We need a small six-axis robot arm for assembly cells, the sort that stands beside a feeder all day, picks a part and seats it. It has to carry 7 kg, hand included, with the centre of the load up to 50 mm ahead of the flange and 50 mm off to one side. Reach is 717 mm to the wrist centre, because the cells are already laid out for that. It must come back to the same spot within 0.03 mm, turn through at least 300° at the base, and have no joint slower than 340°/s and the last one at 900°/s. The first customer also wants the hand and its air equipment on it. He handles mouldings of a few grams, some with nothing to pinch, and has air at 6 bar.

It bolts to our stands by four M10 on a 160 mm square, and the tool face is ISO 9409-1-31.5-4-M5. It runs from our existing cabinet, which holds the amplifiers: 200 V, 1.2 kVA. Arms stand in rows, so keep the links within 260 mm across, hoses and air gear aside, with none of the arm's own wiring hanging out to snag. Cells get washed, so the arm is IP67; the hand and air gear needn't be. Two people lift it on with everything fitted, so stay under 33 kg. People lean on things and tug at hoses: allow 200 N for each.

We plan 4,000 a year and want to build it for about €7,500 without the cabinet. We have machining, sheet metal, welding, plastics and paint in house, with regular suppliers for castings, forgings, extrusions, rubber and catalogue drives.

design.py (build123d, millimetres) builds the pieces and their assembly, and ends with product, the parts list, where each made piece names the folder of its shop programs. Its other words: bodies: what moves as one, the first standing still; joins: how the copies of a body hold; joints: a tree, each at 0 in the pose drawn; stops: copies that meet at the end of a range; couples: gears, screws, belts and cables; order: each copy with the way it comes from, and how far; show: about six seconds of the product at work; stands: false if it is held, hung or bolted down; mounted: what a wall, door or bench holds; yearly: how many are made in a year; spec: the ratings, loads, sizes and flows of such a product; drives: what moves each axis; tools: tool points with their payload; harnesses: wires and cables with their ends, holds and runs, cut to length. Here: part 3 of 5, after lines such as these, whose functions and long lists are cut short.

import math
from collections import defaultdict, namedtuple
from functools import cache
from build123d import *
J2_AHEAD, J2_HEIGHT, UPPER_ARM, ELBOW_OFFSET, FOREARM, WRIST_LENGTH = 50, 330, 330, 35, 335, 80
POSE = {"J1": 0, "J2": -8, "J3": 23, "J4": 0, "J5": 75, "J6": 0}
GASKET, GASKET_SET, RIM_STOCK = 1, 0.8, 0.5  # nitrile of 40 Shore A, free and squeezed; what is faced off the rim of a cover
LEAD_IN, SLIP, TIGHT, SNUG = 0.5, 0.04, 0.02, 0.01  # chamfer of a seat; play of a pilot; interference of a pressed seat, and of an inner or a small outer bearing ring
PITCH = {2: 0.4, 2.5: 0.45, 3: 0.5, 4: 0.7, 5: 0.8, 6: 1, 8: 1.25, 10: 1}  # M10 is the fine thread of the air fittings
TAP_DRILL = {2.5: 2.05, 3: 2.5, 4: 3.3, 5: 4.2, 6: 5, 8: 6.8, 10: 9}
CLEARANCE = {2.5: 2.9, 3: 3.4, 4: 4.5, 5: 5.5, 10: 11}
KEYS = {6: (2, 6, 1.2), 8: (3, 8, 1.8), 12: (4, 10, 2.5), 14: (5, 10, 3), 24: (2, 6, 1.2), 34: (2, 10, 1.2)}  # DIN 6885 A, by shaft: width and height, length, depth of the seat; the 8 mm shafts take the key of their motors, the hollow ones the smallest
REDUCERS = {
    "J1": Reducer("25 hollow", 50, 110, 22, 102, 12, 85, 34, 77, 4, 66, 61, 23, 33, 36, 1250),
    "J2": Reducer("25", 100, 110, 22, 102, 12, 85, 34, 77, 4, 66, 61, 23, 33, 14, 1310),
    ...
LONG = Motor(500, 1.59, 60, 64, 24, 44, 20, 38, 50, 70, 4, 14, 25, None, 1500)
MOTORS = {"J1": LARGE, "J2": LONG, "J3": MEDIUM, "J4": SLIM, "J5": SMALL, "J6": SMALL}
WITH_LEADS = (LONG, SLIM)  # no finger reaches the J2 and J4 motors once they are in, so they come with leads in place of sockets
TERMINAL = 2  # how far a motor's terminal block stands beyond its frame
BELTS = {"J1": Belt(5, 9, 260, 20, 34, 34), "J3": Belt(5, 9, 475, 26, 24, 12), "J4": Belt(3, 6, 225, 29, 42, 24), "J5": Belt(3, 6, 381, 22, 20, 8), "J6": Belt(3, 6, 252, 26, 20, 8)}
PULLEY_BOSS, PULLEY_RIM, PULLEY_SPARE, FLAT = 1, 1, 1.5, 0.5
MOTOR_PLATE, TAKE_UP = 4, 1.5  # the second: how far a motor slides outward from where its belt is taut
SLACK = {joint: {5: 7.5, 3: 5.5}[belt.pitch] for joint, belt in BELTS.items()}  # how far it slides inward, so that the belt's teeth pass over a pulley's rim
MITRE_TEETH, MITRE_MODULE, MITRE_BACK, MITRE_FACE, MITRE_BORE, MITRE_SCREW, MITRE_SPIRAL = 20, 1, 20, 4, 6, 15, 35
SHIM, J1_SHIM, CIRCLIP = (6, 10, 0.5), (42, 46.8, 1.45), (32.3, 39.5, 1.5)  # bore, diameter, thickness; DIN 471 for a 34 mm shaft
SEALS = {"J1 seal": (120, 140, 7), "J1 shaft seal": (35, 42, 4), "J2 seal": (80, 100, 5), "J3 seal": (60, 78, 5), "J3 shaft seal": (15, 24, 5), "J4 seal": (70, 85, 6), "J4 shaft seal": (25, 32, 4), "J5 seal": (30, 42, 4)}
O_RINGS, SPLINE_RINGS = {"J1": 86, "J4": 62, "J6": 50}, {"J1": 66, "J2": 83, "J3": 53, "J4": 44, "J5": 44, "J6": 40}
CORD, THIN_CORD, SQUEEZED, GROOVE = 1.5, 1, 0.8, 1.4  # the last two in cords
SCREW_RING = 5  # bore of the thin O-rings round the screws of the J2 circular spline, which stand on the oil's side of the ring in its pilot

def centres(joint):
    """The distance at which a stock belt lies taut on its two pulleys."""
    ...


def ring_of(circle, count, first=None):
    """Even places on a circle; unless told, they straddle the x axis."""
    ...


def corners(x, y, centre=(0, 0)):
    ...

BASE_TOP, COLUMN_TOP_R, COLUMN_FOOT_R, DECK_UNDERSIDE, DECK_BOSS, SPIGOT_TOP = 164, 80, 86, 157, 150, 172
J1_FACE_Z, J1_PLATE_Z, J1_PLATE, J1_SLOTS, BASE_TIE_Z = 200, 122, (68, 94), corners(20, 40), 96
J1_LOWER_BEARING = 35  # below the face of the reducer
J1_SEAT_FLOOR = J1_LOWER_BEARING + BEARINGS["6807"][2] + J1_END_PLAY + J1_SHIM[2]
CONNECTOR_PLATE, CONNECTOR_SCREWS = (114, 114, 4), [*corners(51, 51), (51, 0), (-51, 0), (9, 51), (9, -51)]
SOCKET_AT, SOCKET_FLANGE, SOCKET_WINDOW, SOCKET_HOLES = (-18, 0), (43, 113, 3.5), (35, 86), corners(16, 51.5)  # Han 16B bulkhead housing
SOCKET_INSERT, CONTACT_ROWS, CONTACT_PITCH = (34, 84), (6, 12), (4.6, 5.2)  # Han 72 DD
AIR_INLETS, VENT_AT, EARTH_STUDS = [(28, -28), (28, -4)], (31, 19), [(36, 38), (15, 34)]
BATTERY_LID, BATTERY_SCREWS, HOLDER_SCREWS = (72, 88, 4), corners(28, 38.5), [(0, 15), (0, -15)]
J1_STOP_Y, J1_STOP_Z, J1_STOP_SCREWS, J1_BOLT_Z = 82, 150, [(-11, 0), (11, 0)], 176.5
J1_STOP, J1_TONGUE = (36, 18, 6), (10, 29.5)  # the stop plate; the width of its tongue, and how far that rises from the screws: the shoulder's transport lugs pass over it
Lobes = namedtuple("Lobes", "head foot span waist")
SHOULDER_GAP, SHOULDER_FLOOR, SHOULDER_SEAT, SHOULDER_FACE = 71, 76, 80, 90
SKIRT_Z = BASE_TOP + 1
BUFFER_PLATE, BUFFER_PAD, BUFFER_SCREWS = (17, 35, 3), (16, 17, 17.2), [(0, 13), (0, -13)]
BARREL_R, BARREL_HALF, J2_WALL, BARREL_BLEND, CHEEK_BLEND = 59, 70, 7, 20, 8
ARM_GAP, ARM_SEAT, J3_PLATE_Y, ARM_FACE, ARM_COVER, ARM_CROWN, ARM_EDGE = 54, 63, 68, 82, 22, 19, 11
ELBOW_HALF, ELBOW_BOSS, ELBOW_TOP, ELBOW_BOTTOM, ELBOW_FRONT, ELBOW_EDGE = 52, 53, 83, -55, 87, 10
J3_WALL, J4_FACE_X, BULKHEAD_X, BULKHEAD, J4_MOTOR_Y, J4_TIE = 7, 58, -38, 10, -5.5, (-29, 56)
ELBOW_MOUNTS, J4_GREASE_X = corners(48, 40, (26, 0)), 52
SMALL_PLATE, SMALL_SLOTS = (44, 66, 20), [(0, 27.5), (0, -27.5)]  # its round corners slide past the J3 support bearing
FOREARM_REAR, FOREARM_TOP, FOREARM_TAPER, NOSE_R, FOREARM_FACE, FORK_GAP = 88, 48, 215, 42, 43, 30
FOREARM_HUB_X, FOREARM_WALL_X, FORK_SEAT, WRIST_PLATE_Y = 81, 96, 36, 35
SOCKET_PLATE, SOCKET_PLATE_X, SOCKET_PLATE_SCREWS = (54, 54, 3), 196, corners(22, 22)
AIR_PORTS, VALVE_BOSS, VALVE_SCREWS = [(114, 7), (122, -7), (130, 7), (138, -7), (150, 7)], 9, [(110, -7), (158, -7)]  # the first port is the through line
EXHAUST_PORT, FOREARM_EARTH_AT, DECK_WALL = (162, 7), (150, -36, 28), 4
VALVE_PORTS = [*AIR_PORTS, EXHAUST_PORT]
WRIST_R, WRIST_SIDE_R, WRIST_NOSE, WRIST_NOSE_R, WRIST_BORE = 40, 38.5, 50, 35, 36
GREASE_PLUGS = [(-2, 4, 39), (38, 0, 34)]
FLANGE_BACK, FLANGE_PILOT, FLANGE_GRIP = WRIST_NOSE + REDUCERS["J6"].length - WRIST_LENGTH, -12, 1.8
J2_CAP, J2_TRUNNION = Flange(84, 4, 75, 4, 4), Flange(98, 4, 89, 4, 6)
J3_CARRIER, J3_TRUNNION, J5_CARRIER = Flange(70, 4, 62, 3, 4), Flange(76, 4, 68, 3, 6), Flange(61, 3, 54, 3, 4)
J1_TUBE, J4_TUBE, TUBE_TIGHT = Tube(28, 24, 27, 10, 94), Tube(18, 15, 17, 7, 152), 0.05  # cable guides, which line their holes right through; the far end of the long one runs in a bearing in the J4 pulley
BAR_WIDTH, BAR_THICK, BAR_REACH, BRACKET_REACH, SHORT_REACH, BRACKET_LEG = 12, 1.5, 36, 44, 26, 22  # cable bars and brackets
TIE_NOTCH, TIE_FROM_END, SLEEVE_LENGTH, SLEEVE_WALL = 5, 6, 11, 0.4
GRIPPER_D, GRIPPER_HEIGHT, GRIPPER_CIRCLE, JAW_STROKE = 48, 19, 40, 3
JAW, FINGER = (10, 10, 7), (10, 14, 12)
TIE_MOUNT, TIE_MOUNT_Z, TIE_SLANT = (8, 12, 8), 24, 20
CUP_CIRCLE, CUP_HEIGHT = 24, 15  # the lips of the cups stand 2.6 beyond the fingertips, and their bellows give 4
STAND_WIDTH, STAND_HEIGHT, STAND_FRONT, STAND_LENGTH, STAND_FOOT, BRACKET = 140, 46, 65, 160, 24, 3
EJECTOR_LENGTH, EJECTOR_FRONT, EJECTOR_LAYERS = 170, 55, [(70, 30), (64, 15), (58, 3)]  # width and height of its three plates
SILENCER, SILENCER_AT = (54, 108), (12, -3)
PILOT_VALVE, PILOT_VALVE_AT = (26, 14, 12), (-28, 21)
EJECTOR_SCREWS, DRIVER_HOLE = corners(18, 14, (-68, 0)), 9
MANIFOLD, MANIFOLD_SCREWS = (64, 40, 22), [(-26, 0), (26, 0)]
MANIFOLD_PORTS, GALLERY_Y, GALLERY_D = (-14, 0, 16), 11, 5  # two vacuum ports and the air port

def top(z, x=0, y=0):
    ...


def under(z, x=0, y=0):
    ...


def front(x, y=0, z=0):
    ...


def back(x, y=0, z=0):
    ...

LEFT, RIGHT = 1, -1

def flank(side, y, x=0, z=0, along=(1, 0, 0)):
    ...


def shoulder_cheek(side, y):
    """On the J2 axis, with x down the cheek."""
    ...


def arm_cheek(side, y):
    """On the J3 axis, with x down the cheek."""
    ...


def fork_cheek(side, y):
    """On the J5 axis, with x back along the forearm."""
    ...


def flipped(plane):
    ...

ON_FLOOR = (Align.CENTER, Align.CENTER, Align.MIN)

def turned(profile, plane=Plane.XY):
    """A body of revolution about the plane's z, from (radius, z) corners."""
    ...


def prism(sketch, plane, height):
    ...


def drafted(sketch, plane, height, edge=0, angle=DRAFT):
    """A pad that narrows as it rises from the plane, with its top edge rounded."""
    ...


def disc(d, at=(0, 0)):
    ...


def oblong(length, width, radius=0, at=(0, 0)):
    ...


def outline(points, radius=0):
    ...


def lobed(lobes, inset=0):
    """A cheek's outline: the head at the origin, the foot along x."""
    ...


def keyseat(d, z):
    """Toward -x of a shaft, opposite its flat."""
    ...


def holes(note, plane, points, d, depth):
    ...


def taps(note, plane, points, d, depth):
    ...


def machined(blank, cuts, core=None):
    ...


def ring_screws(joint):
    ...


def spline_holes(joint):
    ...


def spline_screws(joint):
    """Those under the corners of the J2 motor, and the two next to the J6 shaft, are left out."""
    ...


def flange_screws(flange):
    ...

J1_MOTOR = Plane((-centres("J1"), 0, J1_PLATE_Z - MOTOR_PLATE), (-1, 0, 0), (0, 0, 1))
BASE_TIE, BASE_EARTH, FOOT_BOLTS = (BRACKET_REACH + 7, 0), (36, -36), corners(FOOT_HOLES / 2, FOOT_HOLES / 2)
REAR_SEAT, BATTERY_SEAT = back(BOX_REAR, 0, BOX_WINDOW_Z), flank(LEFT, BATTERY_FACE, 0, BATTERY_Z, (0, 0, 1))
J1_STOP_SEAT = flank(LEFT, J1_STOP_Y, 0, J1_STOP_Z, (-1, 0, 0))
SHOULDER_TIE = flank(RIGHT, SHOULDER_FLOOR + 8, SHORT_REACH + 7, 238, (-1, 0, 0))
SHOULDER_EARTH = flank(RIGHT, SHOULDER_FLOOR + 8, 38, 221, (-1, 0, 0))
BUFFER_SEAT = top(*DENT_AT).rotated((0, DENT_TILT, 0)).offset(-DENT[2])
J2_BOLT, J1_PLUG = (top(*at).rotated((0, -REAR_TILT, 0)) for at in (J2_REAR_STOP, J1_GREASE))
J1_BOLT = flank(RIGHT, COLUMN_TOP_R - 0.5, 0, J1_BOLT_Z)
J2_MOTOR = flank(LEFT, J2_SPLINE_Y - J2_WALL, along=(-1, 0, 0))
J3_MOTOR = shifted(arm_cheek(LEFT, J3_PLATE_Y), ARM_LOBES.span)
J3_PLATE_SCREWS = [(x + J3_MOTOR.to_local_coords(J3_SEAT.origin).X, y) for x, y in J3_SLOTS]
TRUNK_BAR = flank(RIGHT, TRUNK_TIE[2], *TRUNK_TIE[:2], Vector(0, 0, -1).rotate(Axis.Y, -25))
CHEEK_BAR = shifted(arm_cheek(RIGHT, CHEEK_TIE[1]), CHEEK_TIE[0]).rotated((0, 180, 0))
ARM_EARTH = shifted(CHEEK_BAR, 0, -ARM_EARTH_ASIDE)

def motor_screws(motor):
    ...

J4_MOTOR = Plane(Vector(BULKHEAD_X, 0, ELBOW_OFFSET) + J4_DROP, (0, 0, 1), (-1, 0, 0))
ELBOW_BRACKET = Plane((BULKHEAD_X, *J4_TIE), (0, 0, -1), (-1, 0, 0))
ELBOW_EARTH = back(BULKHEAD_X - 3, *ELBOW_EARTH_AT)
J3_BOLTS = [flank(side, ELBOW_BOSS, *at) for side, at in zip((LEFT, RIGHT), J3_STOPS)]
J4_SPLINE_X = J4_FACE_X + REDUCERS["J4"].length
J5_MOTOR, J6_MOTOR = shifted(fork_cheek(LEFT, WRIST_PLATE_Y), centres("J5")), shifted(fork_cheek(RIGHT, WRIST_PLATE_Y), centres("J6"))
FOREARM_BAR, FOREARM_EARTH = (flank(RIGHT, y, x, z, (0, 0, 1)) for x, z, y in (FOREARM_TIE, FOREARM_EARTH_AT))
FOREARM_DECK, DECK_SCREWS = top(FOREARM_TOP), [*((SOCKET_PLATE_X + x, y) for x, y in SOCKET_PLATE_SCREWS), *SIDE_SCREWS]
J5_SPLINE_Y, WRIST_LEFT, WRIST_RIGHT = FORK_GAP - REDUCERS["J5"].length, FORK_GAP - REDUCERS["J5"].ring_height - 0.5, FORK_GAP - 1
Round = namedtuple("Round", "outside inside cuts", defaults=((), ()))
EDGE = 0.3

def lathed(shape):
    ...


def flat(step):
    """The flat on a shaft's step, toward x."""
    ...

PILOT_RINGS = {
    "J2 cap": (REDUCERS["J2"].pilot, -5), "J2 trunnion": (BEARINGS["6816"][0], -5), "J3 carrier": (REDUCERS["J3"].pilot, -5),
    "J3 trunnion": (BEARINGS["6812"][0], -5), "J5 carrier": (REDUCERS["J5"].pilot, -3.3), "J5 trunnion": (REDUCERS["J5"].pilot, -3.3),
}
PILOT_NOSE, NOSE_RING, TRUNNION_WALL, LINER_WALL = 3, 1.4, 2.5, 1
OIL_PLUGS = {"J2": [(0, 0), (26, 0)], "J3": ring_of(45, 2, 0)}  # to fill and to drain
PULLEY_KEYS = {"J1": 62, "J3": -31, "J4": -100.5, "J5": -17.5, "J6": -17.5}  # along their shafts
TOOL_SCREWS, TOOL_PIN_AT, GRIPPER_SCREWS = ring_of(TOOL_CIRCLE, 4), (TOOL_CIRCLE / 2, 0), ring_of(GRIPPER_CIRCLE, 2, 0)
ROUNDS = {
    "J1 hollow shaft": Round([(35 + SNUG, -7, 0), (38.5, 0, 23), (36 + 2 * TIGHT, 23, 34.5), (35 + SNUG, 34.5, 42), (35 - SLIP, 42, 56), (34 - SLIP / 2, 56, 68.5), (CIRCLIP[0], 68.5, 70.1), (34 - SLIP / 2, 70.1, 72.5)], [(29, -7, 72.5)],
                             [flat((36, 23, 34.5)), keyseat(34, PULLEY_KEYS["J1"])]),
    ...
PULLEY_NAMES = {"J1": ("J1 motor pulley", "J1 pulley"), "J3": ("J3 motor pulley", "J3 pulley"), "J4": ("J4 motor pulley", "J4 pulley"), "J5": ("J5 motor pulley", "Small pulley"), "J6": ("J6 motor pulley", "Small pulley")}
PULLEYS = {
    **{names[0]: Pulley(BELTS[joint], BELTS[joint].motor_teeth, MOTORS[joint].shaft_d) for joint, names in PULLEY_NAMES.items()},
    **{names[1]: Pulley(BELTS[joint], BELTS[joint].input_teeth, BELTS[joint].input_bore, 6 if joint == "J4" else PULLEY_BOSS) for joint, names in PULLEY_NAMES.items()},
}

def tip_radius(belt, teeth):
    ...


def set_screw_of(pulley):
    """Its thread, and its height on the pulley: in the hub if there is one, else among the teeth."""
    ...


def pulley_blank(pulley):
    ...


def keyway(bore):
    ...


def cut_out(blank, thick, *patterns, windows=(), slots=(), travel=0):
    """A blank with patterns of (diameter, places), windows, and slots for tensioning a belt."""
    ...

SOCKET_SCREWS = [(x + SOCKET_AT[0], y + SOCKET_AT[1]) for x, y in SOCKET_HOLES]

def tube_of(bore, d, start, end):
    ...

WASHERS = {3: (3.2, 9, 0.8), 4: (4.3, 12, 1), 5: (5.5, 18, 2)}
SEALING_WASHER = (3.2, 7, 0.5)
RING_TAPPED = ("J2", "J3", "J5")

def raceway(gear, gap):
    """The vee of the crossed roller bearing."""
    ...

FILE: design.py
def make_flexspline(joint):
    """The hat with its toothed mouth, clamped between the back plate and the bearing's outer ring."""
    gear = REDUCERS[joint]
    cup, race = gear.cup / 2, raceway(gear, 0.15)
    hat = [(race[0][0], 4.3), (cup + 0.6, 4.3), (cup + 0.6, gear.wave_from), (cup + 0.9, gear.wave_from), (cup + 0.9, gear.wave_to), (cup, gear.wave_to), (cup, 3.6), (race[0][0], 3.6), (race[0][0], 3)]
    plate = [(gear.pilot / 2, 3), (gear.pilot / 2, EDGE), (gear.pilot / 2 + EDGE, 0)]
    if joint in O_RINGS:
        groove = (O_RINGS[joint] + CORD) / 2
        plate += [(groove - 1.1, 0), (groove - 1.1, 1.2), (groove + 1.1, 1.2), (groove + 1.1, 0)]
    rim = [(gear.ring / 2 - LEAD_IN, 0), (gear.ring / 2 - SLIP / 2, LEAD_IN), (gear.ring / 2 - SLIP / 2, gear.ring_height)]
    with BuildPart() as unit:
        add(turned(hat + plate + rim + race[::-1]))
        with Locations(*ring_screws(joint)):
            Hole(gear.screw / 2, 3 * gear.screw) if joint in RING_TAPPED else Hole(CLEARANCE[gear.screw] / 2)
    return unit.part


def spline_groove(joint):
    """Two diameters and two heights. It lies in the end face, or at J2, where the motor's threads open under that face, in the pilot."""
    gear, middle, width, depth = REDUCERS[joint], SPLINE_RINGS[joint] + THIN_CORD, GROOVE * THIN_CORD, SQUEEZED * THIN_CORD
    if joint == "J2":
        return gear.spline - 2 * depth, gear.spline, gear.length - 3 - width, gear.length - 3
    return middle - width, middle + width, gear.length - depth, gear.length


def make_circular_spline(joint):
    """With the bearing's inner ring."""
    gear = REDUCERS[joint]
    r, bore = (gear.spline - SLIP) / 2, gear.cup / 2 + 1
    with BuildPart() as unit:
        add(turned([(bore, 5), *raceway(gear, 0), (r, gear.ring_height), (r, gear.length - EDGE), (r - EDGE, gear.length), (bore, gear.length)]))
        add(tube_of(*spline_groove(joint)), mode=Mode.SUBTRACT)
        with Locations(*((x, y, gear.length) for x, y in spline_holes(joint))):
            Hole(gear.screw / 2, 3 * gear.screw)
    return unit.part


def d_bore(d, length):
    """A bore with a flat toward x."""
    with BuildPart() as bore:
        Cylinder(d / 2, 2 * length)
        split(bisect_by=front(d / 2 - FLAT + SLIP / 2), keep=Keep.BOTTOM)
    return bore.part


def wave_hub(joint):
    gear = REDUCERS[joint]
    return {"J1": (gear.wave_from, J1_LOWER_BEARING), "J2": (gear.length + J2_WALL - LONG.shaft - EDGE, gear.length + J2_WALL - 4)}.get(joint, (gear.wave_from, gear.wave_to))


def make_wave_generator(joint):
    gear, (start, end) = REDUCERS[joint], wave_hub(joint)
    r, hollow = gear.cup / 2 - 0.1, "hollow" in gear.size
    with BuildPart() as wave:
        add(tube_of(0, 2 * r, gear.wave_from, gear.wave_to))
        for z in (gear.wave_from, gear.wave_to):
            add(tube_of(2 * r - 9, 2 * r - 3, z - 1.5, z + 1.5), mode=Mode.SUBTRACT)
        add(tube_of(0, gear.bore + (2.5 if hollow else 8), start, end))
        add(d_bore(gear.bore, 50), mode=Mode.SUBTRACT)
    return wave.part


MOTOR_FLANGE = 6


def make_stator(motor):
    """Laminations, windings and both end shields; the corners are relieved for the screws."""
    with BuildPart() as stator:
        add(prism(oblong(motor.frame, motor.frame, motor.frame / 8), Plane.XY, -motor.stator))
        with BuildSketch(top(-MOTOR_FLANGE)):
            with PolarLocations(motor.circle / 2 + 4, 4, 45):
                Circle(8)
        extrude(amount=-motor.stator, mode=Mode.SUBTRACT)
        with Locations(*motor_screws(motor)):
            Hole(CLEARANCE[4] / 2)
        add(tube_of(0, motor.pilot - SLIP, 0, 2.5))
        add(tube_of(0, motor.frame / 2 + 1, 7 - motor.stator, -9), mode=Mode.SUBTRACT)
        Hole(motor.shaft_d / 2 + 1.55)
    return stator.part


def make_rotor(motor):
    """Shaft, magnets, brake disc and code disc."""
    brake, end = -motor.stator - motor.brake / 2, -motor.stator - motor.brake - 5
    cuts = [flat((motor.shaft_d, 4, motor.shaft)), *([keyseat(motor.shaft_d, motor.key_at)] if motor.key_at else [])]
    with BuildPart() as rotor:
        add(lathed(Round([(motor.shaft_d + 3, end, 4), (motor.shaft_d - SLIP / 2, 4, motor.shaft)], (), cuts)))
        add(tube_of(0, motor.frame / 2, 7.2 - motor.stator, -9.2))
        add(tube_of(0, motor.brake_d - 9, brake - 1.5, brake + 1.5))
        add(tube_of(0, motor.encoder_d - 8, end + 1, end + 2))
        if motor is LONG:
            with Locations(top(motor.shaft)):
                Hole(5 / 2, 12)
    return rotor.part


def motor_sockets(motor):
    """The mouths of the power and the encoder socket, which face x."""
    return [(motor.frame / 2 + TERMINAL, y, -motor.stator - motor.brake / 2) for y in (6, -6)]


def make_brake(motor):
    """Magnet body, springs and armature, under the terminal block."""
    (x, _, z), start = motor_sockets(motor)[0], -motor.stator
    with BuildPart() as brake:
        add(tube_of(0, motor.brake_d, start - motor.brake, start))
        add(prism(oblong(14, 24, 1.5), front(x, 0, z), -14))
        for (_, y, _), size in zip(motor_sockets(motor), () if motor in WITH_LEADS else ((7, 9), (4.7, 9.3))):
            add(prism(oblong(*size), front(x, y, z), -4), mode=Mode.SUBTRACT)
        add(tube_of(0, motor.brake_d - 8, z - 1.8, z + 1.8), mode=Mode.SUBTRACT)
        add(tube_of(0, motor.shaft_d + 4, start - motor.brake, start), mode=Mode.SUBTRACT)
    return brake.part


def make_encoder(motor):
    start = -motor.stator - motor.brake
    with BuildPart() as cap:
        add(drafted(disc(motor.encoder_d), under(start), motor.encoder, 2.5))
        add([tube_of(0, motor.encoder_d - 5, start - 8, start), tube_of(0, motor.encoder_d - 8, start + 2 - motor.encoder, start)], mode=Mode.SUBTRACT)
    return cap.part


def make_read_head(motor):
    """The encoder's board: the optical sensor faces the code disc; counter and line driver are on its back."""
    seat_z = -motor.stator - motor.brake - 8
    with BuildPart() as board:
        add(tube_of(0, motor.encoder_d - 5 - SLIP, seat_z, seat_z + 1.6))
        add(prism(oblong(4, 6, 0, (motor.encoder_d / 2 - 6, 0)), top(seat_z), 3.5))
        add([prism(oblong(10, 10, 0, (-4, 0)), under(seat_z), 1.4), prism(oblong(4, 5, 0, (7, 0)), under(seat_z), 1.6)])
    return board.part


def make_belt(joint):
    """The input pulley is at the origin, the motor along x."""
    belt = BELTS[joint]
    run = Lobes(tip_radius(belt, belt.input_teeth), tip_radius(belt, belt.motor_teeth), centres(joint), 0)
    return cut_out(lobed(run, -0.2 - 0.3 * belt.pitch), belt.width, windows=[lobed(run)])


def make_mitre_gear(hand):
    """The cone's tip is at the origin, the hub toward -z. The teeth wind to the left or to the right."""
    r, slant = MITRE_TEETH * MITRE_MODULE / 2, math.sqrt(0.5)
    small, root = 1 - MITRE_FACE * slant / r, 1.25 * slant
    flank_points = [(0.98, -1.6), (0.9, -0.6), (0.74, 0), (0.55, 0.5), (0.3, 1)]
    heel = Plane((r, 0, -r), (0, -1, 0), (-1, 0, 1)) * outline([*flank_points, *((-x, y) for x, y in flank_points[::-1])])
    with BuildPart() as tooth:
        loft([heel.scale(k, about=(0, 0, 0)).rotate(Axis.Z, hand * math.degrees(math.log(k) * math.tan(math.radians(MITRE_SPIRAL)) / slant)) for k in (1, (1 + small) / 2, small)])
    with BuildPart() as gear:
        cone = [(k * (r - step), -k * (r + step)) for k, step in ((1.01, 2.1), (1.01, root), (small - 0.01, root), (small - 0.01, 2.1))]
        add(turned([(MITRE_BORE / 2, -MITRE_BACK), (7, -MITRE_BACK), (7, cone[0][1]), *cone, (MITRE_BORE / 2, cone[-1][1])]))
        with PolarLocations(0, MITRE_TEETH):
            add(tooth.part)
        add([prism(disc(3), front(0, 0, -MITRE_SCREW), r), keyway(MITRE_BORE)], mode=Mode.SUBTRACT)
    return gear.part


def make_robot_socket():
    """Han 16B bulkhead housing with its insert and locking pins."""
    with BuildPart() as socket:
        add(cut_out(oblong(*SOCKET_FLANGE[:2], 4), SOCKET_FLANGE[2], (CLEARANCE[4], SOCKET_HOLES)))
        add(prism(oblong(43, 93, 5), Plane.XY, 29))
        add(prism(oblong(36, 86, 3), top(29), -12), mode=Mode.SUBTRACT)
        add(prism(oblong(*SOCKET_INSERT, 1), top(-6), 33))
        for y in (-32, 32):
            add(prism(disc(6), front(-27, y, 14), 54))
    return socket.part


def make_fitting(thread, reach, across, length, hose, collar=0):
    """A hexagon body on a threaded stub, bored for its hose."""
    with BuildPart() as fitting:
        with BuildSketch():
            RegularPolygon(across / 2, 6, major_radius=False)
        extrude(amount=0.4 * length)
        add(tube_of(0, across - 0.4, 0, length - collar))
        add(tube_of(0, 0.8 * across, 0, length))
        add(tube_of(0, thread, -reach, 0))
        add(tube_of(0, hose, length - 2, length), mode=Mode.SUBTRACT)
        Hole(thread / 4)
    return fitting.part


SMALL_MOUTH, LARGE_MOUTH, SMALL_ELBOW_MOUTH, LARGE_ELBOW_MOUTH = top(14), top(19), front(16, 0, 10), front(24, 0, 20)


def make_elbow_fitting(thread, reach, d, mouth):
    """A swivel elbow; the hose leaves along x."""
    x, _, z = mouth.origin
    with BuildPart() as fitting:
        add(turned([(0, -reach), (thread / 2, -reach), (thread / 2, 0), (d / 2, 0), (d / 2, z + d / 2), (d / 2 - 1, z + d / 2 + 1), (0, z + d / 2 + 1)]))
        add(prism(disc(d - 0.4), mouth, -x))
        add([prism(disc(thread / 2), mouth, -x), prism(disc(thread / 2 + 0.1), top(-reach), reach + z + 0.3 * thread)], mode=Mode.SUBTRACT)
    return fitting.part


def make_tool_socket():
    """With a header in its back for the harness's plug."""
    with BuildPart() as socket:
        add(make_fitting(16, 9, 20, 11, 13, 5))
        add(tube_of(0, 9, -9, 9))
        add(prism(oblong(11.7, 4.7), under(-9), -4), mode=Mode.SUBTRACT)
    return socket.part


def make_vent(thread, reach, across, height):
    """A hexagon body under a cap; the air leaves through the holes round its neck."""
    with BuildPart() as vent:
        with BuildSketch():
            RegularPolygon(across / 2, 6, major_radius=False)
        extrude(amount=0.4 * height)
        add([tube_of(0, thread, -reach, height - 1), tube_of(0, across - 0.4, height - 1, height)])
        add(tube_of(0, 0.6 * thread, -reach, height - 1), mode=Mode.SUBTRACT)
        with PolarLocations(0, 4):
            add(prism(disc(0.25 * height), front(0, 0, 0.6 * height), across), mode=Mode.SUBTRACT)
    return vent.part


def make_tool_plug():
    """An angled plug; the cable leaves along x."""
    with BuildPart() as plug:
        add(turned([(0, 0), (8, 0), (8, -4), (10.5, -4), (10.5, 8), (9, 9), (9, 16), (10, 17), (10, 28), (7, 32), (0, 32)]))
        add(prism(disc(12), front(0, 0, 24), 22))
    return plug.part


CELLS, HOLDER_HEIGHT = [15.6 * (k - 1.5) for k in range(4)], 12.2


def make_battery_holder():
    """Its cradles close a little over the cells."""
    with BuildPart() as holder:
        add(prism(oblong(58, 64, 5), Plane.XY, HOLDER_HEIGHT))
        add([prism(oblong(24, 61.6), top(2), 13), *(prism(disc(14.6), front(-25.15, y, 9.5), 50.3) for y in CELLS)], mode=Mode.SUBTRACT)
        with Locations(*HOLDER_SCREWS):
            Hole(CLEARANCE[3] / 2)
    return holder.part


def make_cell():
    return turned([(0, 0), (7.15, 0), (7.15, 49.1), (2.55, 49.1), (2.55, 50.3), (0, 50.3)])


def ported(body, ports):
    """A bought block with tapped holes, each (plane, diameter, pitch, depth)."""
    with BuildPart() as block:
        add(body)
        add([prism(disc(d), plane.offset(1), -depth - 1) for plane, d, _, depth in ports], mode=Mode.SUBTRACT)
    return block.part


EJECTOR_TOP, EJECTOR_HALF = sum(height for _, height in EJECTOR_LAYERS), EJECTOR_LAYERS[0][0] / 2
EJECTOR_PORTS = [flank(RIGHT, EJECTOR_HALF, -20, 15), flank(LEFT, EJECTOR_HALF, -98, 18)]
EJECTOR_TOP_PORTS = [top(EJECTOR_TOP, -55, 12), top(EJECTOR_TOP, -92, 14).rotated((0, 0, 70)), top(EJECTOR_TOP, -104, -8)]
NOZZLES, LID_SCREWS = [front(EJECTOR_FRONT, y, 18) for y in (-12, 6)], corners(78, 23, (EJECTOR_FRONT - EJECTOR_LENGTH / 2, 0))
GRIPPER_PORTS = [flank(side, GRIPPER_D / 2 - 2, x, 6) for side in (LEFT, RIGHT) for x in (5, -5)]
CUP_PORTS = [top(GRIPPER_HEIGHT, *point) for point in ring_of(CUP_CIRCLE, 2, 0)]
PORTS = {
    "Valve block": [*((top(0, *p), 5, PITCH[5], 8) for p in VALVE_PORTS), *((top(-DECK_WALL, *p), 3, PITCH[3], 8) for p in VALVE_SCREWS)],
    "Ejector base": [
        *((plane, 10, 1, 9) for plane in EJECTOR_PORTS), *((plane, 12, 1, 8) for plane in NOZZLES),
        *((under(0, *p), 4, PITCH[4], 10) for p in EJECTOR_SCREWS), *((top(EJECTOR_LAYERS[0][1], *p), 4, PITCH[4], 10) for p in LID_SCREWS)],
    "Ejector chambers": [(top(EJECTOR_TOP, *SILENCER_AT), 26, 1.8, 14), *((plane, 10, 1, 9) for plane in EJECTOR_TOP_PORTS)],
    "Spacer": [(plane, 4, PITCH[4], 10) for plane in (under(0), top(STAND_HEIGHT - BRACKET))],
    "Gripper body": [(plane, 5, PITCH[5], 6) for plane in GRIPPER_PORTS + CUP_PORTS],
    "Gripper jaw": [(top(0), 3, PITCH[3], 6.5)],
}


VALVE_INLETS, VALVE_SOCKET = [under(-26, 146, y) for y in (6, -6)], under(-23, 136, -6)


def make_valve_block():
    """Two double solenoid valves on a base whose ports stand up through the forearm's top. The last is the common exhaust of both valves and their pilots."""
    with BuildPart() as block:
        add(prism(oblong(62, 26, 1, (137, 0)), top(-DECK_WALL), -9))
        for y in (6, -6):
            add(prism(oblong(50, 10, 1, (135, y)), top(-13), -10))
        with Locations(*((x, y, -DECK_WALL) for x, y in VALVE_PORTS)):
            Cylinder(VALVE_BOSS / 2 - 0.05, DECK_WALL, align=ON_FLOOR)
            add(tube_of(VALVE_BOSS - 2 * SQUEEZED * THIN_CORD, VALVE_BOSS, 2 - GROOVE * THIN_CORD / 2, 2 + GROOVE * THIN_CORD / 2), mode=Mode.SUBTRACT)
        add([prism(disc(6), inlet, -3) for inlet in VALVE_INLETS])
        add(prism(oblong(8, 4.7), VALVE_SOCKET, -4), mode=Mode.SUBTRACT)
    return ported(block.part, PORTS["Valve block"])


def make_ejector_plate(layer):
    width, height = EJECTOR_LAYERS[layer]
    level, middle = sum(h for _, h in EJECTOR_LAYERS[:layer]), (EJECTOR_FRONT - EJECTOR_LENGTH / 2, 0)
    with BuildPart() as plate:
        add(prism(oblong(EJECTOR_LENGTH, width, 4, middle), top(level), height))
        if layer:
            with Locations(*LID_SCREWS):
                Hole(CLEARANCE[4] / 2, EJECTOR_TOP)
        if layer == 2:
            add(prism(oblong(*PILOT_VALVE[:2], 2), top(EJECTOR_TOP, *PILOT_VALVE_AT), PILOT_VALVE[2]))
        if layer == 1:
            add(cut_out(oblong(400, 100), 5, windows=[oblong(EJECTOR_LENGTH - 4, width - 4, 3, middle)]).moved(Pos(0, 0, level + 5)), mode=Mode.SUBTRACT)
    return ported(plate.part, PORTS["Ejector chambers" if layer else "Ejector base"])


def make_nozzle_cap():
    return turned([(0, -6), (6, -6), (6, 0), (8.5, 0), (8.5, 2), (7.5, 3), (3, 3), (3, 1), (0, 1)])


def make_silencer():
    r, height = SILENCER[0] / 2, SILENCER[1]
    return turned([(9, -11), (13, -11), (13, 0), (r - 3, 0), (r, 3), (r, height - 3), (r - 3, height), (12, height), (12, height - 8), (9, height - 8)])


MANIFOLD_TOP, MANIFOLD_END = flank(RIGHT, MANIFOLD[1] / 2, 0, MANIFOLD[2] / 2), back(-MANIFOLD[0] / 2, 0, MANIFOLD[2] / 2)
TOP_PORTS, END_PORTS = [(x, 0) for x in MANIFOLD_PORTS], [(0, -GALLERY_Y), (0, GALLERY_Y)]


def manifold_cuts():
    """The upper gallery shares the vacuum between two ports, and ends short of the drilling that leads air down to the lower one."""
    length, width, thick = MANIFOLD
    return [
        holes("screws", top(thick), MANIFOLD_SCREWS, CLEARANCE[3], thick + 0.5),
        holes("vacuum gallery", MANIFOLD_END, END_PORTS[:1], GALLERY_D, length / 2 + MANIFOLD_PORTS[1] + 3),
        holes("air gallery", MANIFOLD_END, END_PORTS[1:], GALLERY_D, length / 2 + MANIFOLD_PORTS[2] + 3),
        taps("large fittings", MANIFOLD_END, END_PORTS, 10, 9),
        holes("air drilling", MANIFOLD_TOP, TOP_PORTS[2:], TAP_DRILL[5], width / 2 + GALLERY_Y),
        taps("small fittings", MANIFOLD_TOP, TOP_PORTS, 5, 6.4),
    ]


def make_manifold():
    return machined(prism(oblong(*MANIFOLD[:2]), Plane.XY, MANIFOLD[2]), manifold_cuts())


def make_spacer():
    with BuildPart() as spacer:
        with BuildSketch():
            RegularPolygon(3.5, 6, major_radius=False)
        extrude(amount=STAND_HEIGHT - BRACKET)
    return ported(spacer.part, PORTS["Spacer"])


def make_suction_cup():
    """A bellows of two and a half folds on its nipple."""
    folds = [(4 if k % 2 else 2.4, CUP_HEIGHT - 2 * (5 - k)) for k in range(6)]
    return turned([(1, -4), (2.5, -4), (2.5, 0), (3.8, 0), (3.8, 2), (2.4, 2), *folds, *((r - 0.7, z) for r, z in folds[::-1]), (1, folds[0][1])])


def make_relief_valve():
    """It hangs by its lug from the deck plate's corner."""
    with BuildPart() as piece:
        add(cut_out(oblong(10, 16, 3, (0, 3)), 3, (CLEARANCE[3], [(0, 0)])))
        add(drafted(oblong(28, 15, 7, (0, -15)), under(6), 28, 2, 0))
        add(prism(disc(14, (0, 15)), top(6), 12))
    return piece.part


JAW_FROM = 3  # half of the gap between the closed fingers


def jaw_section(play):
    """The tee that guides a jaw, across its travel."""
    half, foot = JAW[1] / 2 + play, 1 - JAW[2] - play
    side = [(half, 1), (half, -3 + play), (half + 2, -3 + play), (half + 2, foot)]
    return outline([*side, *((-y, z) for y, z in side[::-1])])


def make_gripper_body():
    reach = JAW_FROM + JAW[0] + JAW_STROKE
    with BuildPart() as body:
        add(lathed(Round([(14 - SLIP, -2, 0), (GRIPPER_D, 0, GRIPPER_HEIGHT)])))
        for side in (LEFT, RIGHT):
            split(bisect_by=flank(side, GRIPPER_D / 2 - 2), keep=Keep.BOTTOM)
        add(prism(jaw_section(0.05), flank(LEFT, -reach, 0, GRIPPER_HEIGHT, (-1, 0, 0)), 2 * reach), mode=Mode.SUBTRACT)
        with Locations(*((x, y, GRIPPER_HEIGHT) for x, y in GRIPPER_SCREWS)):
            CounterBoreHole(CLEARANCE[3] / 2, 3, 5)
    return ported(body.part, PORTS["Gripper body"])


def make_edge_sleeve():
    """Keeps the wires off the steel where they are tied."""
    return cut_out(oblong(BAR_THICK + 2 * SLEEVE_WALL, BAR_WIDTH + 2 * SLEEVE_WALL, SLEEVE_WALL), SLEEVE_LENGTH, windows=[oblong(BAR_THICK, BAR_WIDTH)])


def make_tie_mount():
    """A saddle with a tunnel for the tie; its screw lies in the tunnel's floor."""
    width, length, height = TIE_MOUNT
    with BuildPart() as mount:
        add(prism(oblong(width, length, 1), Plane.XY, height))
        add(prism(oblong(4, 6.4), front(-width, 0, 4.5), 2 * width), mode=Mode.SUBTRACT)
        with Locations(top(height)):
            CounterBoreHole(CLEARANCE[3] / 2, 3, height - 2.5)
    return mount.part


def make_gripper_jaw():
    with BuildPart() as jaw:
        add(prism(jaw_section(0), Plane((-JAW[0] / 2, 0, -1), (0, 1, 0), (1, 0, 0)), JAW[0]))
        add(prism(oblong(3, 4), back(-JAW[0] / 2, 2.3, 1.5 - JAW[2]), 2 * JAW_FROM - 0.5))  # its rack
    return ported(jaw.part, PORTS["Gripper jaw"])


FRAMES = {"base": Rot(0, 0, -90)}
FRAMES["shoulder"] = FRAMES["base"] * Rot(0, 0, POSE["J1"])
FRAMES["upper arm"] = FRAMES["shoulder"] * Pos(J2_AHEAD, 0, J2_HEIGHT) * Rot(0, POSE["J2"], 0)
FRAMES["elbow"] = FRAMES["upper arm"] * Pos(0, 0, UPPER_ARM) * Rot(0, POSE["J3"], 0)
FRAMES["forearm"] = FRAMES["elbow"] * Pos(0, 0, ELBOW_OFFSET) * Rot(POSE["J4"], 0, 0)
FRAMES["wrist"] = FRAMES["forearm"] * Pos(FOREARM, 0, 0) * Rot(0, POSE["J5"], 0)
FRAMES["flange"] = FRAMES["wrist"] * Rot(POSE["J6"], 0, 0) * front(WRIST_LENGTH).location


def on(link, plane=Plane.XY):
    return FRAMES[link] * plane.location


def way_of(place, along=(0, 0, 1)):
    return [round(v, 5) for v in (place * Pos(along)).position - place.position]


def point_of(place, at=(0, 0, 0)):
    return [round(v, 3) for v in (place * Pos(at)).position]


OVER, UP, DOWN = Rot(180, 0, 0), (0, 0, 1), (0, 0, -1)
# Each reducer's place, and the links that carry its flexspline and its circular spline.
GEAR_AT = {
    "J1": (on("shoulder", under(J1_FACE_Z)), "shoulder", "base"),
    "J2": (on("shoulder", flipped(shoulder_cheek(LEFT, SHOULDER_GAP))), "shoulder", "upper arm"),
    "J3": (on("upper arm", flipped(arm_cheek(LEFT, ARM_GAP))), "upper arm", "elbow"),
    "J4": (on("elbow", front(J4_FACE_X, 0, ELBOW_OFFSET)), "elbow", "forearm"),
    "J5": (on("forearm", flipped(fork_cheek(LEFT, FORK_GAP))), "forearm", "wrist"),
    "J6": (on("wrist", front(WRIST_NOSE)), "wrist", "flange"),
}
SPLINE_AT = {
    "J1": on("base", under(J1_FACE_Z)),
    "J2": on("upper arm", flipped(flank(LEFT, SHOULDER_GAP))),
    "J3": on("elbow", flipped(flank(LEFT, ARM_GAP))),
    "J4": on("forearm", front(J4_FACE_X)),
    "J5": on("wrist", flipped(flank(LEFT, FORK_GAP))),
    "J6": on("flange", top(WRIST_NOSE - WRIST_LENGTH)),
}
MOTOR_AT = {joint: (on(link, plane), link) for joint, link, plane in (
    ("J1", "base", J1_MOTOR.rotated((0, 0, 180))), ("J2", "upper arm", J2_MOTOR), ("J3", "upper arm", J3_MOTOR), ("J4", "elbow", J4_MOTOR), ("J5", "forearm", J5_MOTOR), ("J6", "forearm", J6_MOTOR))}

# ---- Order of assembly. Fitting a copy gives it its name, its place, its body and its step.
# Cap screws are class 12.9. All threads get a locking sealant, as does the J2 motor's flange; the earth terminals bear on bare metal. The gears are greased or oiled. None of these is a piece here
PLACES, BODIES, JOINS, ORDER, SCREWS, RINGS = defaultdict(list), defaultdict(list), [], [], {}, {}
BENCHES = [ORDER]


def new_copy(piece, body, place):
    PLACES[piece].append(place)
    BODIES[body].append(f"{piece}-{len(PLACES[piece])}")
    return BODIES[body][-1]


def step(names, place, way=UP, travel=60):
    """way: where the copies come from, in the axes of place; a list is a path of several moves."""
    how = {"path": [way_of(place, move) for move in way]} if isinstance(way, list) else {"from": way_of(place, way), "travel": travel}
    BENCHES[-1].append({"put": names, **how})


def fit(piece, body, place, way=UP, travel=60, **joins):
    name = new_copy(piece, body, place)
    step([name], place, way, travel)
    JOINS.extend([name, other, how] for how, other in joins.items())
    return name


def start_group():
    BENCHES.append([])


def fit_group(name, place, way=UP, travel=120):
    """What was fitted since start_group was built on the bench, and now goes in as one."""
    steps = BENCHES.pop()
    ORDER.append({"group": name, "steps": steps})
    step(["@" + name], place, way, travel)


def screws(d, length, body, place, points=((0, 0),), grip=0, kind="Cap screw", travel=None):
    piece = f"{kind} M{d}x{length}"
    SCREWS[piece] = ({"Cap screw": "ISO4762", "Set screw": "ISO4026"}.get(kind, "ISO7380"), d, length)
    names = [new_copy(piece, body, place * Pos(x, y, grip)) for x, y in points]
    step(names, place, UP, travel or length + 8)
    return names


def bearing(size, place, housing, housing_body, shaft, shaft_body, way=UP, travel=40):
    """Each ring is pressed into the housing or onto the shaft that is named; where none is, it slides."""
    outer, inner = new_copy(f"Bearing {size} outer ring", housing_body, place), new_copy(f"Bearing {size} inner ring", shaft_body, place)
    step([outer, inner], place, way, travel)
    JOINS.extend([ring, other, "press"] for ring, other in ((outer, housing), (inner, shaft)) if other)


def place_of(copy):
    piece, number = copy.rsplit("-", 1)
    return PLACES[piece][int(number) - 1]


def key(shaft, body, d, z):
    width, length, depth = KEYS[d]
    fit(f"Key {width}x{length}", body, place_of(shaft) * keyseat(d, z).plane.offset(-depth).location, UP, 6, press=shaft)


def o_ring(bore, cord, body, place, way=UP):
    RINGS[f"O-ring {bore}"] = bore, cord
    fit(f"O-ring {bore}", body, place, way, 30)


def with_pilot_ring(piece, body, place):
    """A cap, carrier or trunnion, and the O-ring that seals it in its cheek."""
    fit(piece, body, place)
    if piece in PILOT_RINGS:
        pilot, z = PILOT_RINGS[piece]
        o_ring(round(pilot - 2 * CORD), CORD, body, place * Pos(0, 0, z))
        if "trunnion" not in piece:
            o_ring(pilot - 2 * THIN_CORD, THIN_CORD, body, place * Pos(0, 0, NOSE_RING))


def oil_plugs(joint):
    place, body, _ = GEAR_AT[joint]
    for point in OIL_PLUGS[joint]:
        fit("Screw plug", body, place * OVER * Pos(*point, 13), UP, 8)


def reducer(joint, way):
    place, flex_body, spline_body = GEAR_AT[joint]
    start_group()
    step([new_copy(f"{joint} flexspline", flex_body, place), new_copy(f"{joint} circular spline", spline_body, SPLINE_AT[joint])], place)
    if joint in O_RINGS:
        o_ring(O_RINGS[joint], CORD, flex_body, place * Pos(0, 0, SQUEEZED * CORD / 2), DOWN)
    o_ring(SPLINE_RINGS[joint], THIN_CORD, spline_body, SPLINE_AT[joint] * Pos(0, 0, sum(spline_groove(joint)[2:]) / 2))
    fit_group(f"{joint} reducer", place, way, 70)


def ring_bolts(joint, length, grip=0):
    place, body, _ = GEAR_AT[joint]
    screws(REDUCERS[joint].screw, length, body, place * OVER if grip else place, ring_screws(joint), grip or REDUCERS[joint].ring_height)


def spline_bolts(joint, length, grip, kind="Cap screw"):
    screws(REDUCERS[joint].screw, length, GEAR_AT[joint][2], SPLINE_AT[joint], spline_screws(joint), REDUCERS[joint].length + grip, kind)


def wave_generator(joint, body, place, screw, length):
    """On the flat at the end of its shaft, under a washer and an end screw."""
    start, end = wave_hub(joint)
    tip = place * Pos(0, 0, start) * OVER if joint == "J2" else place * Pos(0, 0, end)
    fit(f"{joint} wave generator", body, place, DOWN if joint == "J2" else UP, 30)
    fit(f"Washer M{screw}", body, tip, UP, 10)
    screws(screw, length, body, tip, grip=WASHERS[screw][2])


def motor_pieces(motor):
    return f"Stator {motor.watts} W", f"Rotor {motor.watts} W", f"Brake {motor.watts} W", f"Encoder {motor.watts} W", f"Read head {motor.watts} W"


MOTOR_COPIES, PULLEY_COPIES = {}, defaultdict(list)


def motor(joint):
    place, link = MOTOR_AT[joint]
    MOTOR_COPIES[joint] = [new_copy(piece, body, place) for piece, body in zip(motor_pieces(MOTORS[joint]), (link, f"{joint} rotor", link, link, link))]
    step(MOTOR_COPIES[joint], place, DOWN, 150)

def pulley(joint, piece, body, place, way):
    d, z = set_screw_of(PULLEYS[piece])
    PULLEY_COPIES[joint].append(fit(piece, body, place, way, 40))
    if pulley_blank(PULLEYS[piece]).cuts:
        screws(d, {3: 4, 4: 6}[d], body, place * front(PULLEYS[piece].bore / 2 - FLAT, 0, z).location, grip={3: 4, 4: 6}[d], kind="Set screw")


def input_pulley(joint, shaft, body, place):
    key(shaft, body, BELTS[joint].input_bore, PULLEY_KEYS[joint])
    pulley(joint, PULLEY_NAMES[joint][1], body, place, UP)
    return place


def belt_drive(joint, wheel, plate, slots, way=UP, travel=130):
    """The motor goes on its plate, and in at the inner end of its travel. The slack belt drops over the rim of its pulley; the plate is drawn back until the belt is taut, and screwed down.

    The J1 belt lies behind its plate, so it goes on first, and the open end of the motor's pulley enters it.
    The harness passes through the J1 and J4 belts: to change one, it is unplugged beyond that joint and drawn back through the guide tube.
    """
    (place, link), belt, piece = MOTOR_AT[joint], BELTS[joint], PULLEY_NAMES[joint][0]
    edge = PULLEYS[PULLEY_NAMES[joint][1]].boss + PULLEY_RIM + EDGE
    x, y, _ = (wheel.inverse() * place).position
    level = (place.inverse() * wheel * Pos(0, 0, edge + belt.width + EDGE + PULLEY_RIM + PULLEY_BOSS)).position.Z
    loop = f"{joint} belt", link, wheel * Pos(0, 0, edge) * Rot(0, 0, math.degrees(math.atan2(y, x)))
    inward = math.copysign(SLACK[joint], (place.inverse() * wheel).position.X)
    if way == DOWN:
        fit(*loop, UP, travel)
    start_group()
    motor(joint)
    fit(plate, link, place)
    screws(4, 10, link, place * OVER, [(u, -v) for u, v in motor_screws(MOTORS[joint])], MOTOR_FLANGE, travel=110)
    key(MOTOR_COPIES[joint][1], f"{joint} rotor", MOTORS[joint].shaft_d, MOTORS[joint].key_at)
    pulley(joint, piece, f"{joint} rotor", place * Pos(0, 0, level) * (OVER if way == UP else Location()), DOWN if way == UP else UP)
    fit_group(f"{joint} motor", place, [(inward, 0, 0), Vector(way) * travel])
    if way == UP:
        BENCHES[-1].append({"put": [new_copy(*loop)], "in_place": "wound"})
    screws(4, 10, link, place if way == UP else place * OVER, slots, MOTOR_PLATE * (way == UP))


def lid(piece, seal, link, plane, points, d, length, grip, kind="Cap screw"):
    place = on(link, plane)
    fit(seal, link, place, UP, 60)
    fit(piece, link, place * Pos(0, 0, GASKET_SET), UP, 70)
    screws(d, length, link, place, points, GASKET_SET + grip, kind)


SLEEVE_AT = {
    "Cable bar": front(BAR_REACH - 4.5, 0, BAR_THICK / 2),
    "Cable bracket": top(BRACKET_LEG - SLEEVE_LENGTH, BRACKET_REACH - BAR_THICK / 2),
    "Short cable bracket": top(BRACKET_LEG - SLEEVE_LENGTH, SHORT_REACH - BAR_THICK / 2),
}


def tie_point(piece, link, place, way=UP):
    at = place * Pos(0, 0, BAR_THICK) * OVER if way == DOWN else place
    start_group()
    name = fit(piece, link, at)
    fit("Edge sleeve", link, at * SLEEVE_AT[piece].location, UP, 20, press=name)  # shrunk on
    fit_group(f"sleeved {name.lower()}", at, way, 70)
    screws(4, 8, link, place, grip=BAR_THICK, kind="Button screw", travel=70)
    return name


def fit_j1():
    """Both bearings are pressed onto the hollow shaft on the bench. They slide into their seats, and a shim, picked to suit the stack, takes the wave generator's thrust when J1 brakes."""
    at = GEAR_AT["J1"][0]
    fit("Base", "base", on("base"))
    fit("J1 wear sleeve", "base", on("base", top(BASE_TOP)), press="Base-1")
    fit("J1 shaft seal", "base", at * Pos(0, 0, J1_SEAT_FLOOR + 0.5), DOWN, press="Base-1")
    fit("J1 shim", "base", at * Pos(0, 0, J1_SEAT_FLOOR) * OVER)
    start_group()
    fit("Shoulder", "shoulder", on("shoulder"))
    fit("J1 guide tube", "shoulder", at * Pos(0, 0, -8 - J1_TUBE.seat_length), press="Shoulder-1")
    reducer("J1", UP)
    ring_bolts("J1", 30)
    fit("J1 seal", "shoulder", on("shoulder", top(SKIRT_Z)), DOWN, press="Shoulder-1")
    start_group()
    shaft = fit("J1 hollow shaft", "J1 input", at * Rot(0, 0, 180))
    fit("J1 wave generator", "J1 input", at * Rot(0, 0, 180), press=shaft)
    bearing("6807", at * Pos(0, 0, J1_LOWER_BEARING), None, "base", shaft, "J1 input", UP, 50)
    bearing("6807", at * Pos(0, 0, -7), None, "shoulder", shaft, "J1 input", DOWN)
    fit_group("J1 input", at)
    fit("Screw plug", "shoulder", on("shoulder", J1_PLUG), UP, 20)
    for bolt in (J1_BOLT, J2_BOLT):
        fit("Stop bolt", "shoulder", on("shoulder", bolt), UP, 20)
    fit("J2 buffer", "shoulder", on("shoulder", BUFFER_SEAT), UP, 20)
    screws(4, 10, "shoulder", on("shoulder", BUFFER_SEAT), BUFFER_SCREWS, BUFFER_PLATE[2])
    fit_group("shoulder", at, DOWN)
    spline_bolts("J1", 16, J1_FACE_Z - REDUCERS["J1"].length - DECK_UNDERSIDE)
    fit("J1 stop plate", "base", on("base", J1_STOP_SEAT))
    screws(5, 14, "base", on("base", J1_STOP_SEAT), J1_STOP_SCREWS, J1_STOP[2])
    wheel = input_pulley("J1", shaft, "J1 input", at * Pos(0, 0, 56) * Rot(0, 0, 180))
    fit("Circlip", "J1 input", at * Pos(0, 0, 68.5), UP, 20, snap=shaft)
    belt_drive("J1", wheel, "J1 motor plate", J1_SLOTS, DOWN, 160)


def support(joint, size, place, fork, housing, body):
    """The cable side of a fork: the bearing and its seal go into the inner link on the bench, and the link slides between the cheeks."""
    bearing(size, place * Pos(0, 0, 1 + SEALS[f"{joint} seal"][2]), housing, body, None, fork, DOWN)
    fit(f"{joint} seal", body, place * Pos(0, 0, 1), DOWN, press=housing)
    fit_group(body, place, (-1, 0, 0), 160)


def fit_trunnion(joint, flange, place, fork):
    start_group()
    with_pilot_ring(f"{joint} trunnion", fork, place)
    fit(f"{joint} liner", fork, place, UP, 40, snap=f"{joint} trunnion-1")
    fit_group(f"{joint} trunnion", place, DOWN, 60)
    screws(flange.screw, {3: 10, 4: 12}[flange.screw], fork, place * OVER, flange_screws(flange), 13)


def fit_j2():
    """The motor goes in through the support bearing, with its leads ahead of it."""
    at, place, right = GEAR_AT["J2"][0], MOTOR_AT["J2"][0], on("shoulder", flipped(shoulder_cheek(RIGHT, SHOULDER_GAP)))
    start_group()
    fit("Upper arm", "upper arm", on("upper arm"))
    for point in spline_screws("J2"):
        o_ring(SCREW_RING, THIN_CORD, "upper arm", SPLINE_AT["J2"] * Pos(*point, REDUCERS["J2"].length + SQUEEZED * THIN_CORD / 2), DOWN)
    reducer("J2", DOWN)
    spline_bolts("J2", 16, J2_WALL)
    support("J2", "6816", right, "shoulder", "Upper arm-1", "upper arm")
    motor("J2")
    screws(4, 12, "upper arm", place * OVER, motor_screws(LONG), MOTOR_FLANGE, travel=120)
    wave_generator("J2", "J2 rotor", place * Pos(0, 0, REDUCERS["J2"].length + J2_WALL) * OVER, 5, 12)
    fit_trunnion("J2", J2_TRUNNION, right, "shoulder")
    start_group()
    with_pilot_ring("J2 cap", "shoulder", at)
    fit_group("J2 cap", at, DOWN, 60)
    screws(4, 12, "shoulder", at * OVER, flange_screws(J2_CAP), 13)
    oil_plugs("J2")
    ring_bolts("J2", 16, SHOULDER_SEAT - SHOULDER_GAP)


def cartridge(housing, shaft, size, link, body, at, seal=None):
    """A carrier with a bearing at each end. The first is pressed onto the bare shaft, and goes into the carrier by its outer ring.

    The second is pressed home by both rings at once, with shaft and carrier standing on a stepped anvil, so no force passes through the balls.
    """
    bores = ROUNDS[housing].inside
    start_group()
    with_pilot_ring(housing, link, at)
    start_group()
    name = fit(shaft, body, at)
    bearing(size, at * Pos(0, 0, bores[2][1]), housing + "-1", link, name, body, DOWN, 60)
    fit_group(f"{shaft} with bearing", at, UP, 70)
    bearing(size, at * Pos(0, 0, bores[0][1]), housing + "-1", link, name, body, DOWN)
    if seal:
        fit(seal, link, at * Pos(0, 0, bores[2][2]) * OVER, DOWN, press=housing + "-1")
    return name


def fit_j3_j4():
    """The J4 shaft's bearings are pressed on by their inner rings: the front one on the bench, the rear one in place, with the shaft backed at its front end."""
    j3, j4 = GEAR_AT["J3"][0], GEAR_AT["J4"][0]
    start_group()
    fit("Elbow", "elbow", on("elbow"))
    reducer("J3", DOWN)
    spline_bolts("J3", 12, J3_WALL)
    reducer("J4", UP)
    ring_bolts("J4", 25)
    fit("J4 seal", "elbow", on("elbow", back(ELBOW_FRONT, 0, ELBOW_OFFSET)), DOWN, press="Elbow-1")
    start_group()
    shaft = fit("J4 hollow shaft", "J4 input", j4)
    fit("J4 wave generator", "J4 input", j4, press=shaft)
    bearing("6805", j4 * Pos(0, 0, -7), None, "elbow", shaft, "J4 input", DOWN, 120)
    fit_group("J4 input", j4, UP, 160)
    bearing("6805", j4 * Pos(0, 0, BULKHEAD_X - J4_FACE_X), None, "elbow", shaft, "J4 input", DOWN)
    wheel = input_pulley("J4", shaft, "J4 input", on("elbow", back(BULKHEAD_X, 0, ELBOW_OFFSET)))
    bearing("6803", wheel * Pos(0, 0, pulley_blank(PULLEYS["J4 pulley"]).inside[1][1]), "J4 pulley-1", "J4 input", None, "forearm")
    belt_drive("J4", wheel, "Small motor plate", SMALL_SLOTS)
    fit("Screw plug", "elbow", on("elbow", top(ELBOW_TOP, J4_GREASE_X)), UP, 13)
    right = on("upper arm", flipped(arm_cheek(RIGHT, ARM_GAP)))
    support("J3", "6812", right, "upper arm", "Elbow-1", "elbow")
    fit_trunnion("J3", J3_TRUNNION, right, "upper arm")
    for bolt in J3_BOLTS:
        fit("Stop bolt", "elbow", on("elbow", bolt), UP, 20)
    shaft = cartridge("J3 carrier", "J3 input shaft", "6901", "upper arm", "J3 input", j3, "J3 shaft seal")
    oil_plugs("J3")
    wave_generator("J3", "J3 input", j3, 4, 10)
    wheel = input_pulley("J3", shaft, "J3 input", j3 * Pos(0, 0, -25) * OVER)
    fit_group("J3 input", j3, DOWN)
    screws(3, 10, "upper arm", j3 * OVER, flange_screws(J3_CARRIER), 13)
    ring_bolts("J3", 16, ARM_SEAT - ARM_GAP)
    belt_drive("J3", wheel, "J3 motor plate", J3_PLATE_SCREWS)


def mitre_gear(piece, shaft, body, place, key_at):
    """The shim behind it is picked to set the mesh."""
    fit("Shim", body, place * Pos(0, 0, -MITRE_BACK - SHIM[2]), UP, 25)
    key(shaft, body, MITRE_BORE, key_at)
    fit(piece, body, place, UP, 25)
    screws(3, 4, body, place * front(MITRE_BORE / 2 - FLAT, 0, -MITRE_SCREW).location, grip=4, kind="Set screw")


def fit_wrist():
    j5, j6 = GEAR_AT["J5"][0], GEAR_AT["J6"][0]
    start_group()
    fit("Forearm", "forearm", on("forearm"))
    fit("J4 guide tube", "forearm", on("forearm", back(J4_SPLINE_X + 5 + J4_TUBE.seat_length)), press="Forearm-1")
    fit("J4 wear sleeve", "forearm", on("forearm", back(FOREARM_REAR)), UP, 160, press="Forearm-1")
    fit("J4 shaft seal", "forearm", on("forearm", front(J4_SPLINE_X)), DOWN, 160, press="Forearm-1")
    fit_group("forearm", on("forearm"), (1, 0, 0), 170)
    spline_bolts("J4", 20, FOREARM_WALL_X - J4_SPLINE_X)
    start_group()
    fit("Wrist", "wrist", on("wrist"))
    shaft = cartridge("J6 carrier", "J6 input shaft", "688", "wrist", "J6 input", j6)
    wave_generator("J6", "J6 input", j6, 3, 8)
    mitre_gear("Right-hand mitre gear", shaft, "J6 input", j6 * Pos(0, 0, -WRIST_NOSE) * OVER, MITRE_SCREW - WRIST_NOSE)
    fit_group("J6 input", j6)
    reducer("J6", UP)
    ring_bolts("J6", 25)
    fit("Tool flange", "flange", on("flange"))
    spline_bolts("J6", 8, FLANGE_GRIP, "Button screw")
    reducer("J5", DOWN)
    spline_bolts("J5", 20, J5_SPLINE_Y + 2)
    for x, y, z in GREASE_PLUGS:
        fit("Screw plug", "wrist", on("wrist", top(z, x, y)), UP, 13)
    right = on("forearm", flipped(fork_cheek(RIGHT, FORK_GAP)))
    bearing("6806", right * Pos(0, 0, 1 + SEALS["J5 seal"][2]), "Wrist-1", "wrist", None, "forearm", DOWN)
    fit("J5 seal", "wrist", right * Pos(0, 0, 1), DOWN, press="Wrist-1")
    fit_group("wrist", on("forearm"), (1, 0, 0))
    shaft = cartridge("J5 carrier", "J5 input shaft", "688", "forearm", "J5 input", j5)
    wave_generator("J5", "J5 input", j5, 3, 8)
    left_wheel = input_pulley("J5", shaft, "J5 input", j5 * Pos(0, 0, -13) * OVER)
    fit_group("J5 input", j5, DOWN)
    screws(3, 8, "forearm", j5 * OVER, flange_screws(J5_CARRIER), 9)
    ring_bolts("J5", 12, FORK_SEAT - FORK_GAP)
    in_mesh = on("wrist", flipped(flank(RIGHT, FORK_GAP))) * Rot(0, 0, 180 / MITRE_TEETH)
    shaft = cartridge("J5 trunnion", "J6 cross shaft", "688", "forearm", "J6 cross shaft", right)
    PLACES["J6 cross shaft"][0] = in_mesh
    mitre_gear("Left-hand mitre gear", shaft, "J6 cross shaft", in_mesh * Pos(0, 0, FORK_GAP), FORK_GAP - MITRE_SCREW)
    right_wheel = input_pulley("J6", shaft, "J6 cross shaft", in_mesh * Pos(0, 0, -13) * OVER)
    fit_group("J6 cross shaft", right, DOWN)
    ORDER[-1] |= {"lead": -150, "at": point_of(right)}  # the spiral teeth wind into mesh
    screws(3, 8, "forearm", right * OVER, flange_screws(J5_CARRIER), 9)
    deck = on("forearm", FOREARM_DECK)
    start_group()
    fit("Valve block", "forearm", deck)
    for port in VALVE_PORTS:
        o_ring(VALVE_BOSS - 2 * THIN_CORD, THIN_CORD, "forearm", deck * Pos(*port, -2))
    fit_group("valves", deck, [(0, 0, -8), (0, -70, 0)])
    for screw in VALVE_SCREWS:
        fit("Sealing washer", "forearm", deck * Pos(screw))
    screws(3, 10, "forearm", deck, VALVE_SCREWS, SEALING_WASHER[2], "Button screw")
    fit("Exhaust silencer", "forearm", deck * Pos(EXHAUST_PORT), UP, 13)
    belt_drive("J5", left_wheel, "Small motor plate", SMALL_SLOTS)
    belt_drive("J6", right_wheel, "Small motor plate", SMALL_SLOTS)


CONNECTOR_FACE = on("base", REAR_SEAT.offset(GASKET_SET + CONNECTOR_PLATE[2]))
EARTH_AT = CONNECTOR_FACE * under(-CONNECTOR_PLATE[2], *EARTH_STUDS[1]).location
HOLDER_AT = on("base", flipped(BATTERY_SEAT.offset(GASKET_SET)))
SOCKET_FACE = on("forearm", top(FOREARM_TOP + GASKET_SET + SOCKET_PLATE[2], SOCKET_PLATE_X))
TIES, EARTHS = {}, {}
EARTH_SEATS = {"base": under(BASE_TIE_Z, *BASE_EARTH), "shoulder": SHOULDER_EARTH, "upper arm": ARM_EARTH, "elbow": ELBOW_EARTH, "forearm": FOREARM_EARTH}


def fit_electrics():
    for link, plane in EARTH_SEATS.items():
        EARTHS[link] = screws(4, 6, link, on(link, plane), kind="Earth screw")[0]
    TIES["base"] = tie_point("Cable bracket", "base", on("base", under(BASE_TIE_Z, *BASE_TIE)) * Rot(0, 0, 180))
    TIES["shoulder"] = tie_point("Short cable bracket", "shoulder", on("shoulder", SHOULDER_TIE), DOWN)
    TIES["trunk"] = tie_point("Cable bar", "upper arm", on("upper arm", TRUNK_BAR), [(0, 0, 6), (-35, 0, 0), (0, 0, 70)])
    TIES["cheek"] = tie_point("Cable bar", "upper arm", on("upper arm", CHEEK_BAR))
    TIES["elbow"] = tie_point("Cable bracket", "elbow", on("elbow", ELBOW_BRACKET))
    TIES["forearm"] = tie_point("Cable bar", "forearm", on("forearm", FOREARM_BAR))
    fit("Connector gasket", "base", on("base", REAR_SEAT))
    start_group()
    fit("Connector plate", "base", on("base", REAR_SEAT.offset(GASKET_SET)))
    fit("Robot socket gasket", "base", CONNECTOR_FACE * Pos(SOCKET_AT))
    fit("Robot socket", "base", CONNECTOR_FACE * Pos(*SOCKET_AT, GASKET_SET))
    screws(4, 8, "base", CONNECTOR_FACE, SOCKET_SCREWS, SOCKET_FLANGE[2] + GASKET_SET)
    for inlet in AIR_INLETS:
        fit("Air inlet", "base", CONNECTOR_FACE * Pos(inlet))
    fit("Relief vent", "base", CONNECTOR_FACE * Pos(VENT_AT))
    screws(4, 6, "base", CONNECTOR_FACE, EARTH_STUDS[:1], kind="Earth screw")
    EARTHS["plate"] = screws(4, 6, "base", EARTH_AT, kind="Earth screw")[0]
    fit_group("connector plate", CONNECTOR_FACE, UP, 30)
    screws(4, 12, "base", CONNECTOR_FACE, CONNECTOR_SCREWS)
    fit("Battery gasket", "base", on("base", BATTERY_SEAT))
    start_group()
    fit("Battery lid", "base", HOLDER_AT * OVER)
    fit("Battery holder", "base", HOLDER_AT)
    screws(3, 6, "base", HOLDER_AT, HOLDER_SCREWS, 2, "Button screw")
    for k, y in enumerate(CELLS):
        fit("Cell", "base", HOLDER_AT * Pos(0, y, 9.35) * Rot(0, 0, 180 * k) * front(-25.15).location, (1, 0, 0), 25, snap="Battery holder-1")
    fit_group("battery", HOLDER_AT, DOWN, 40)
    screws(3, 10, "base", HOLDER_AT * OVER, BATTERY_SCREWS, BATTERY_LID[2])
    lid("Socket plate", "Socket gasket", "forearm", top(FOREARM_TOP, SOCKET_PLATE_X), SOCKET_PLATE_SCREWS, 3, 8, SOCKET_PLATE[2], "Button screw")
    fit("Tool socket", "forearm", SOCKET_FACE)
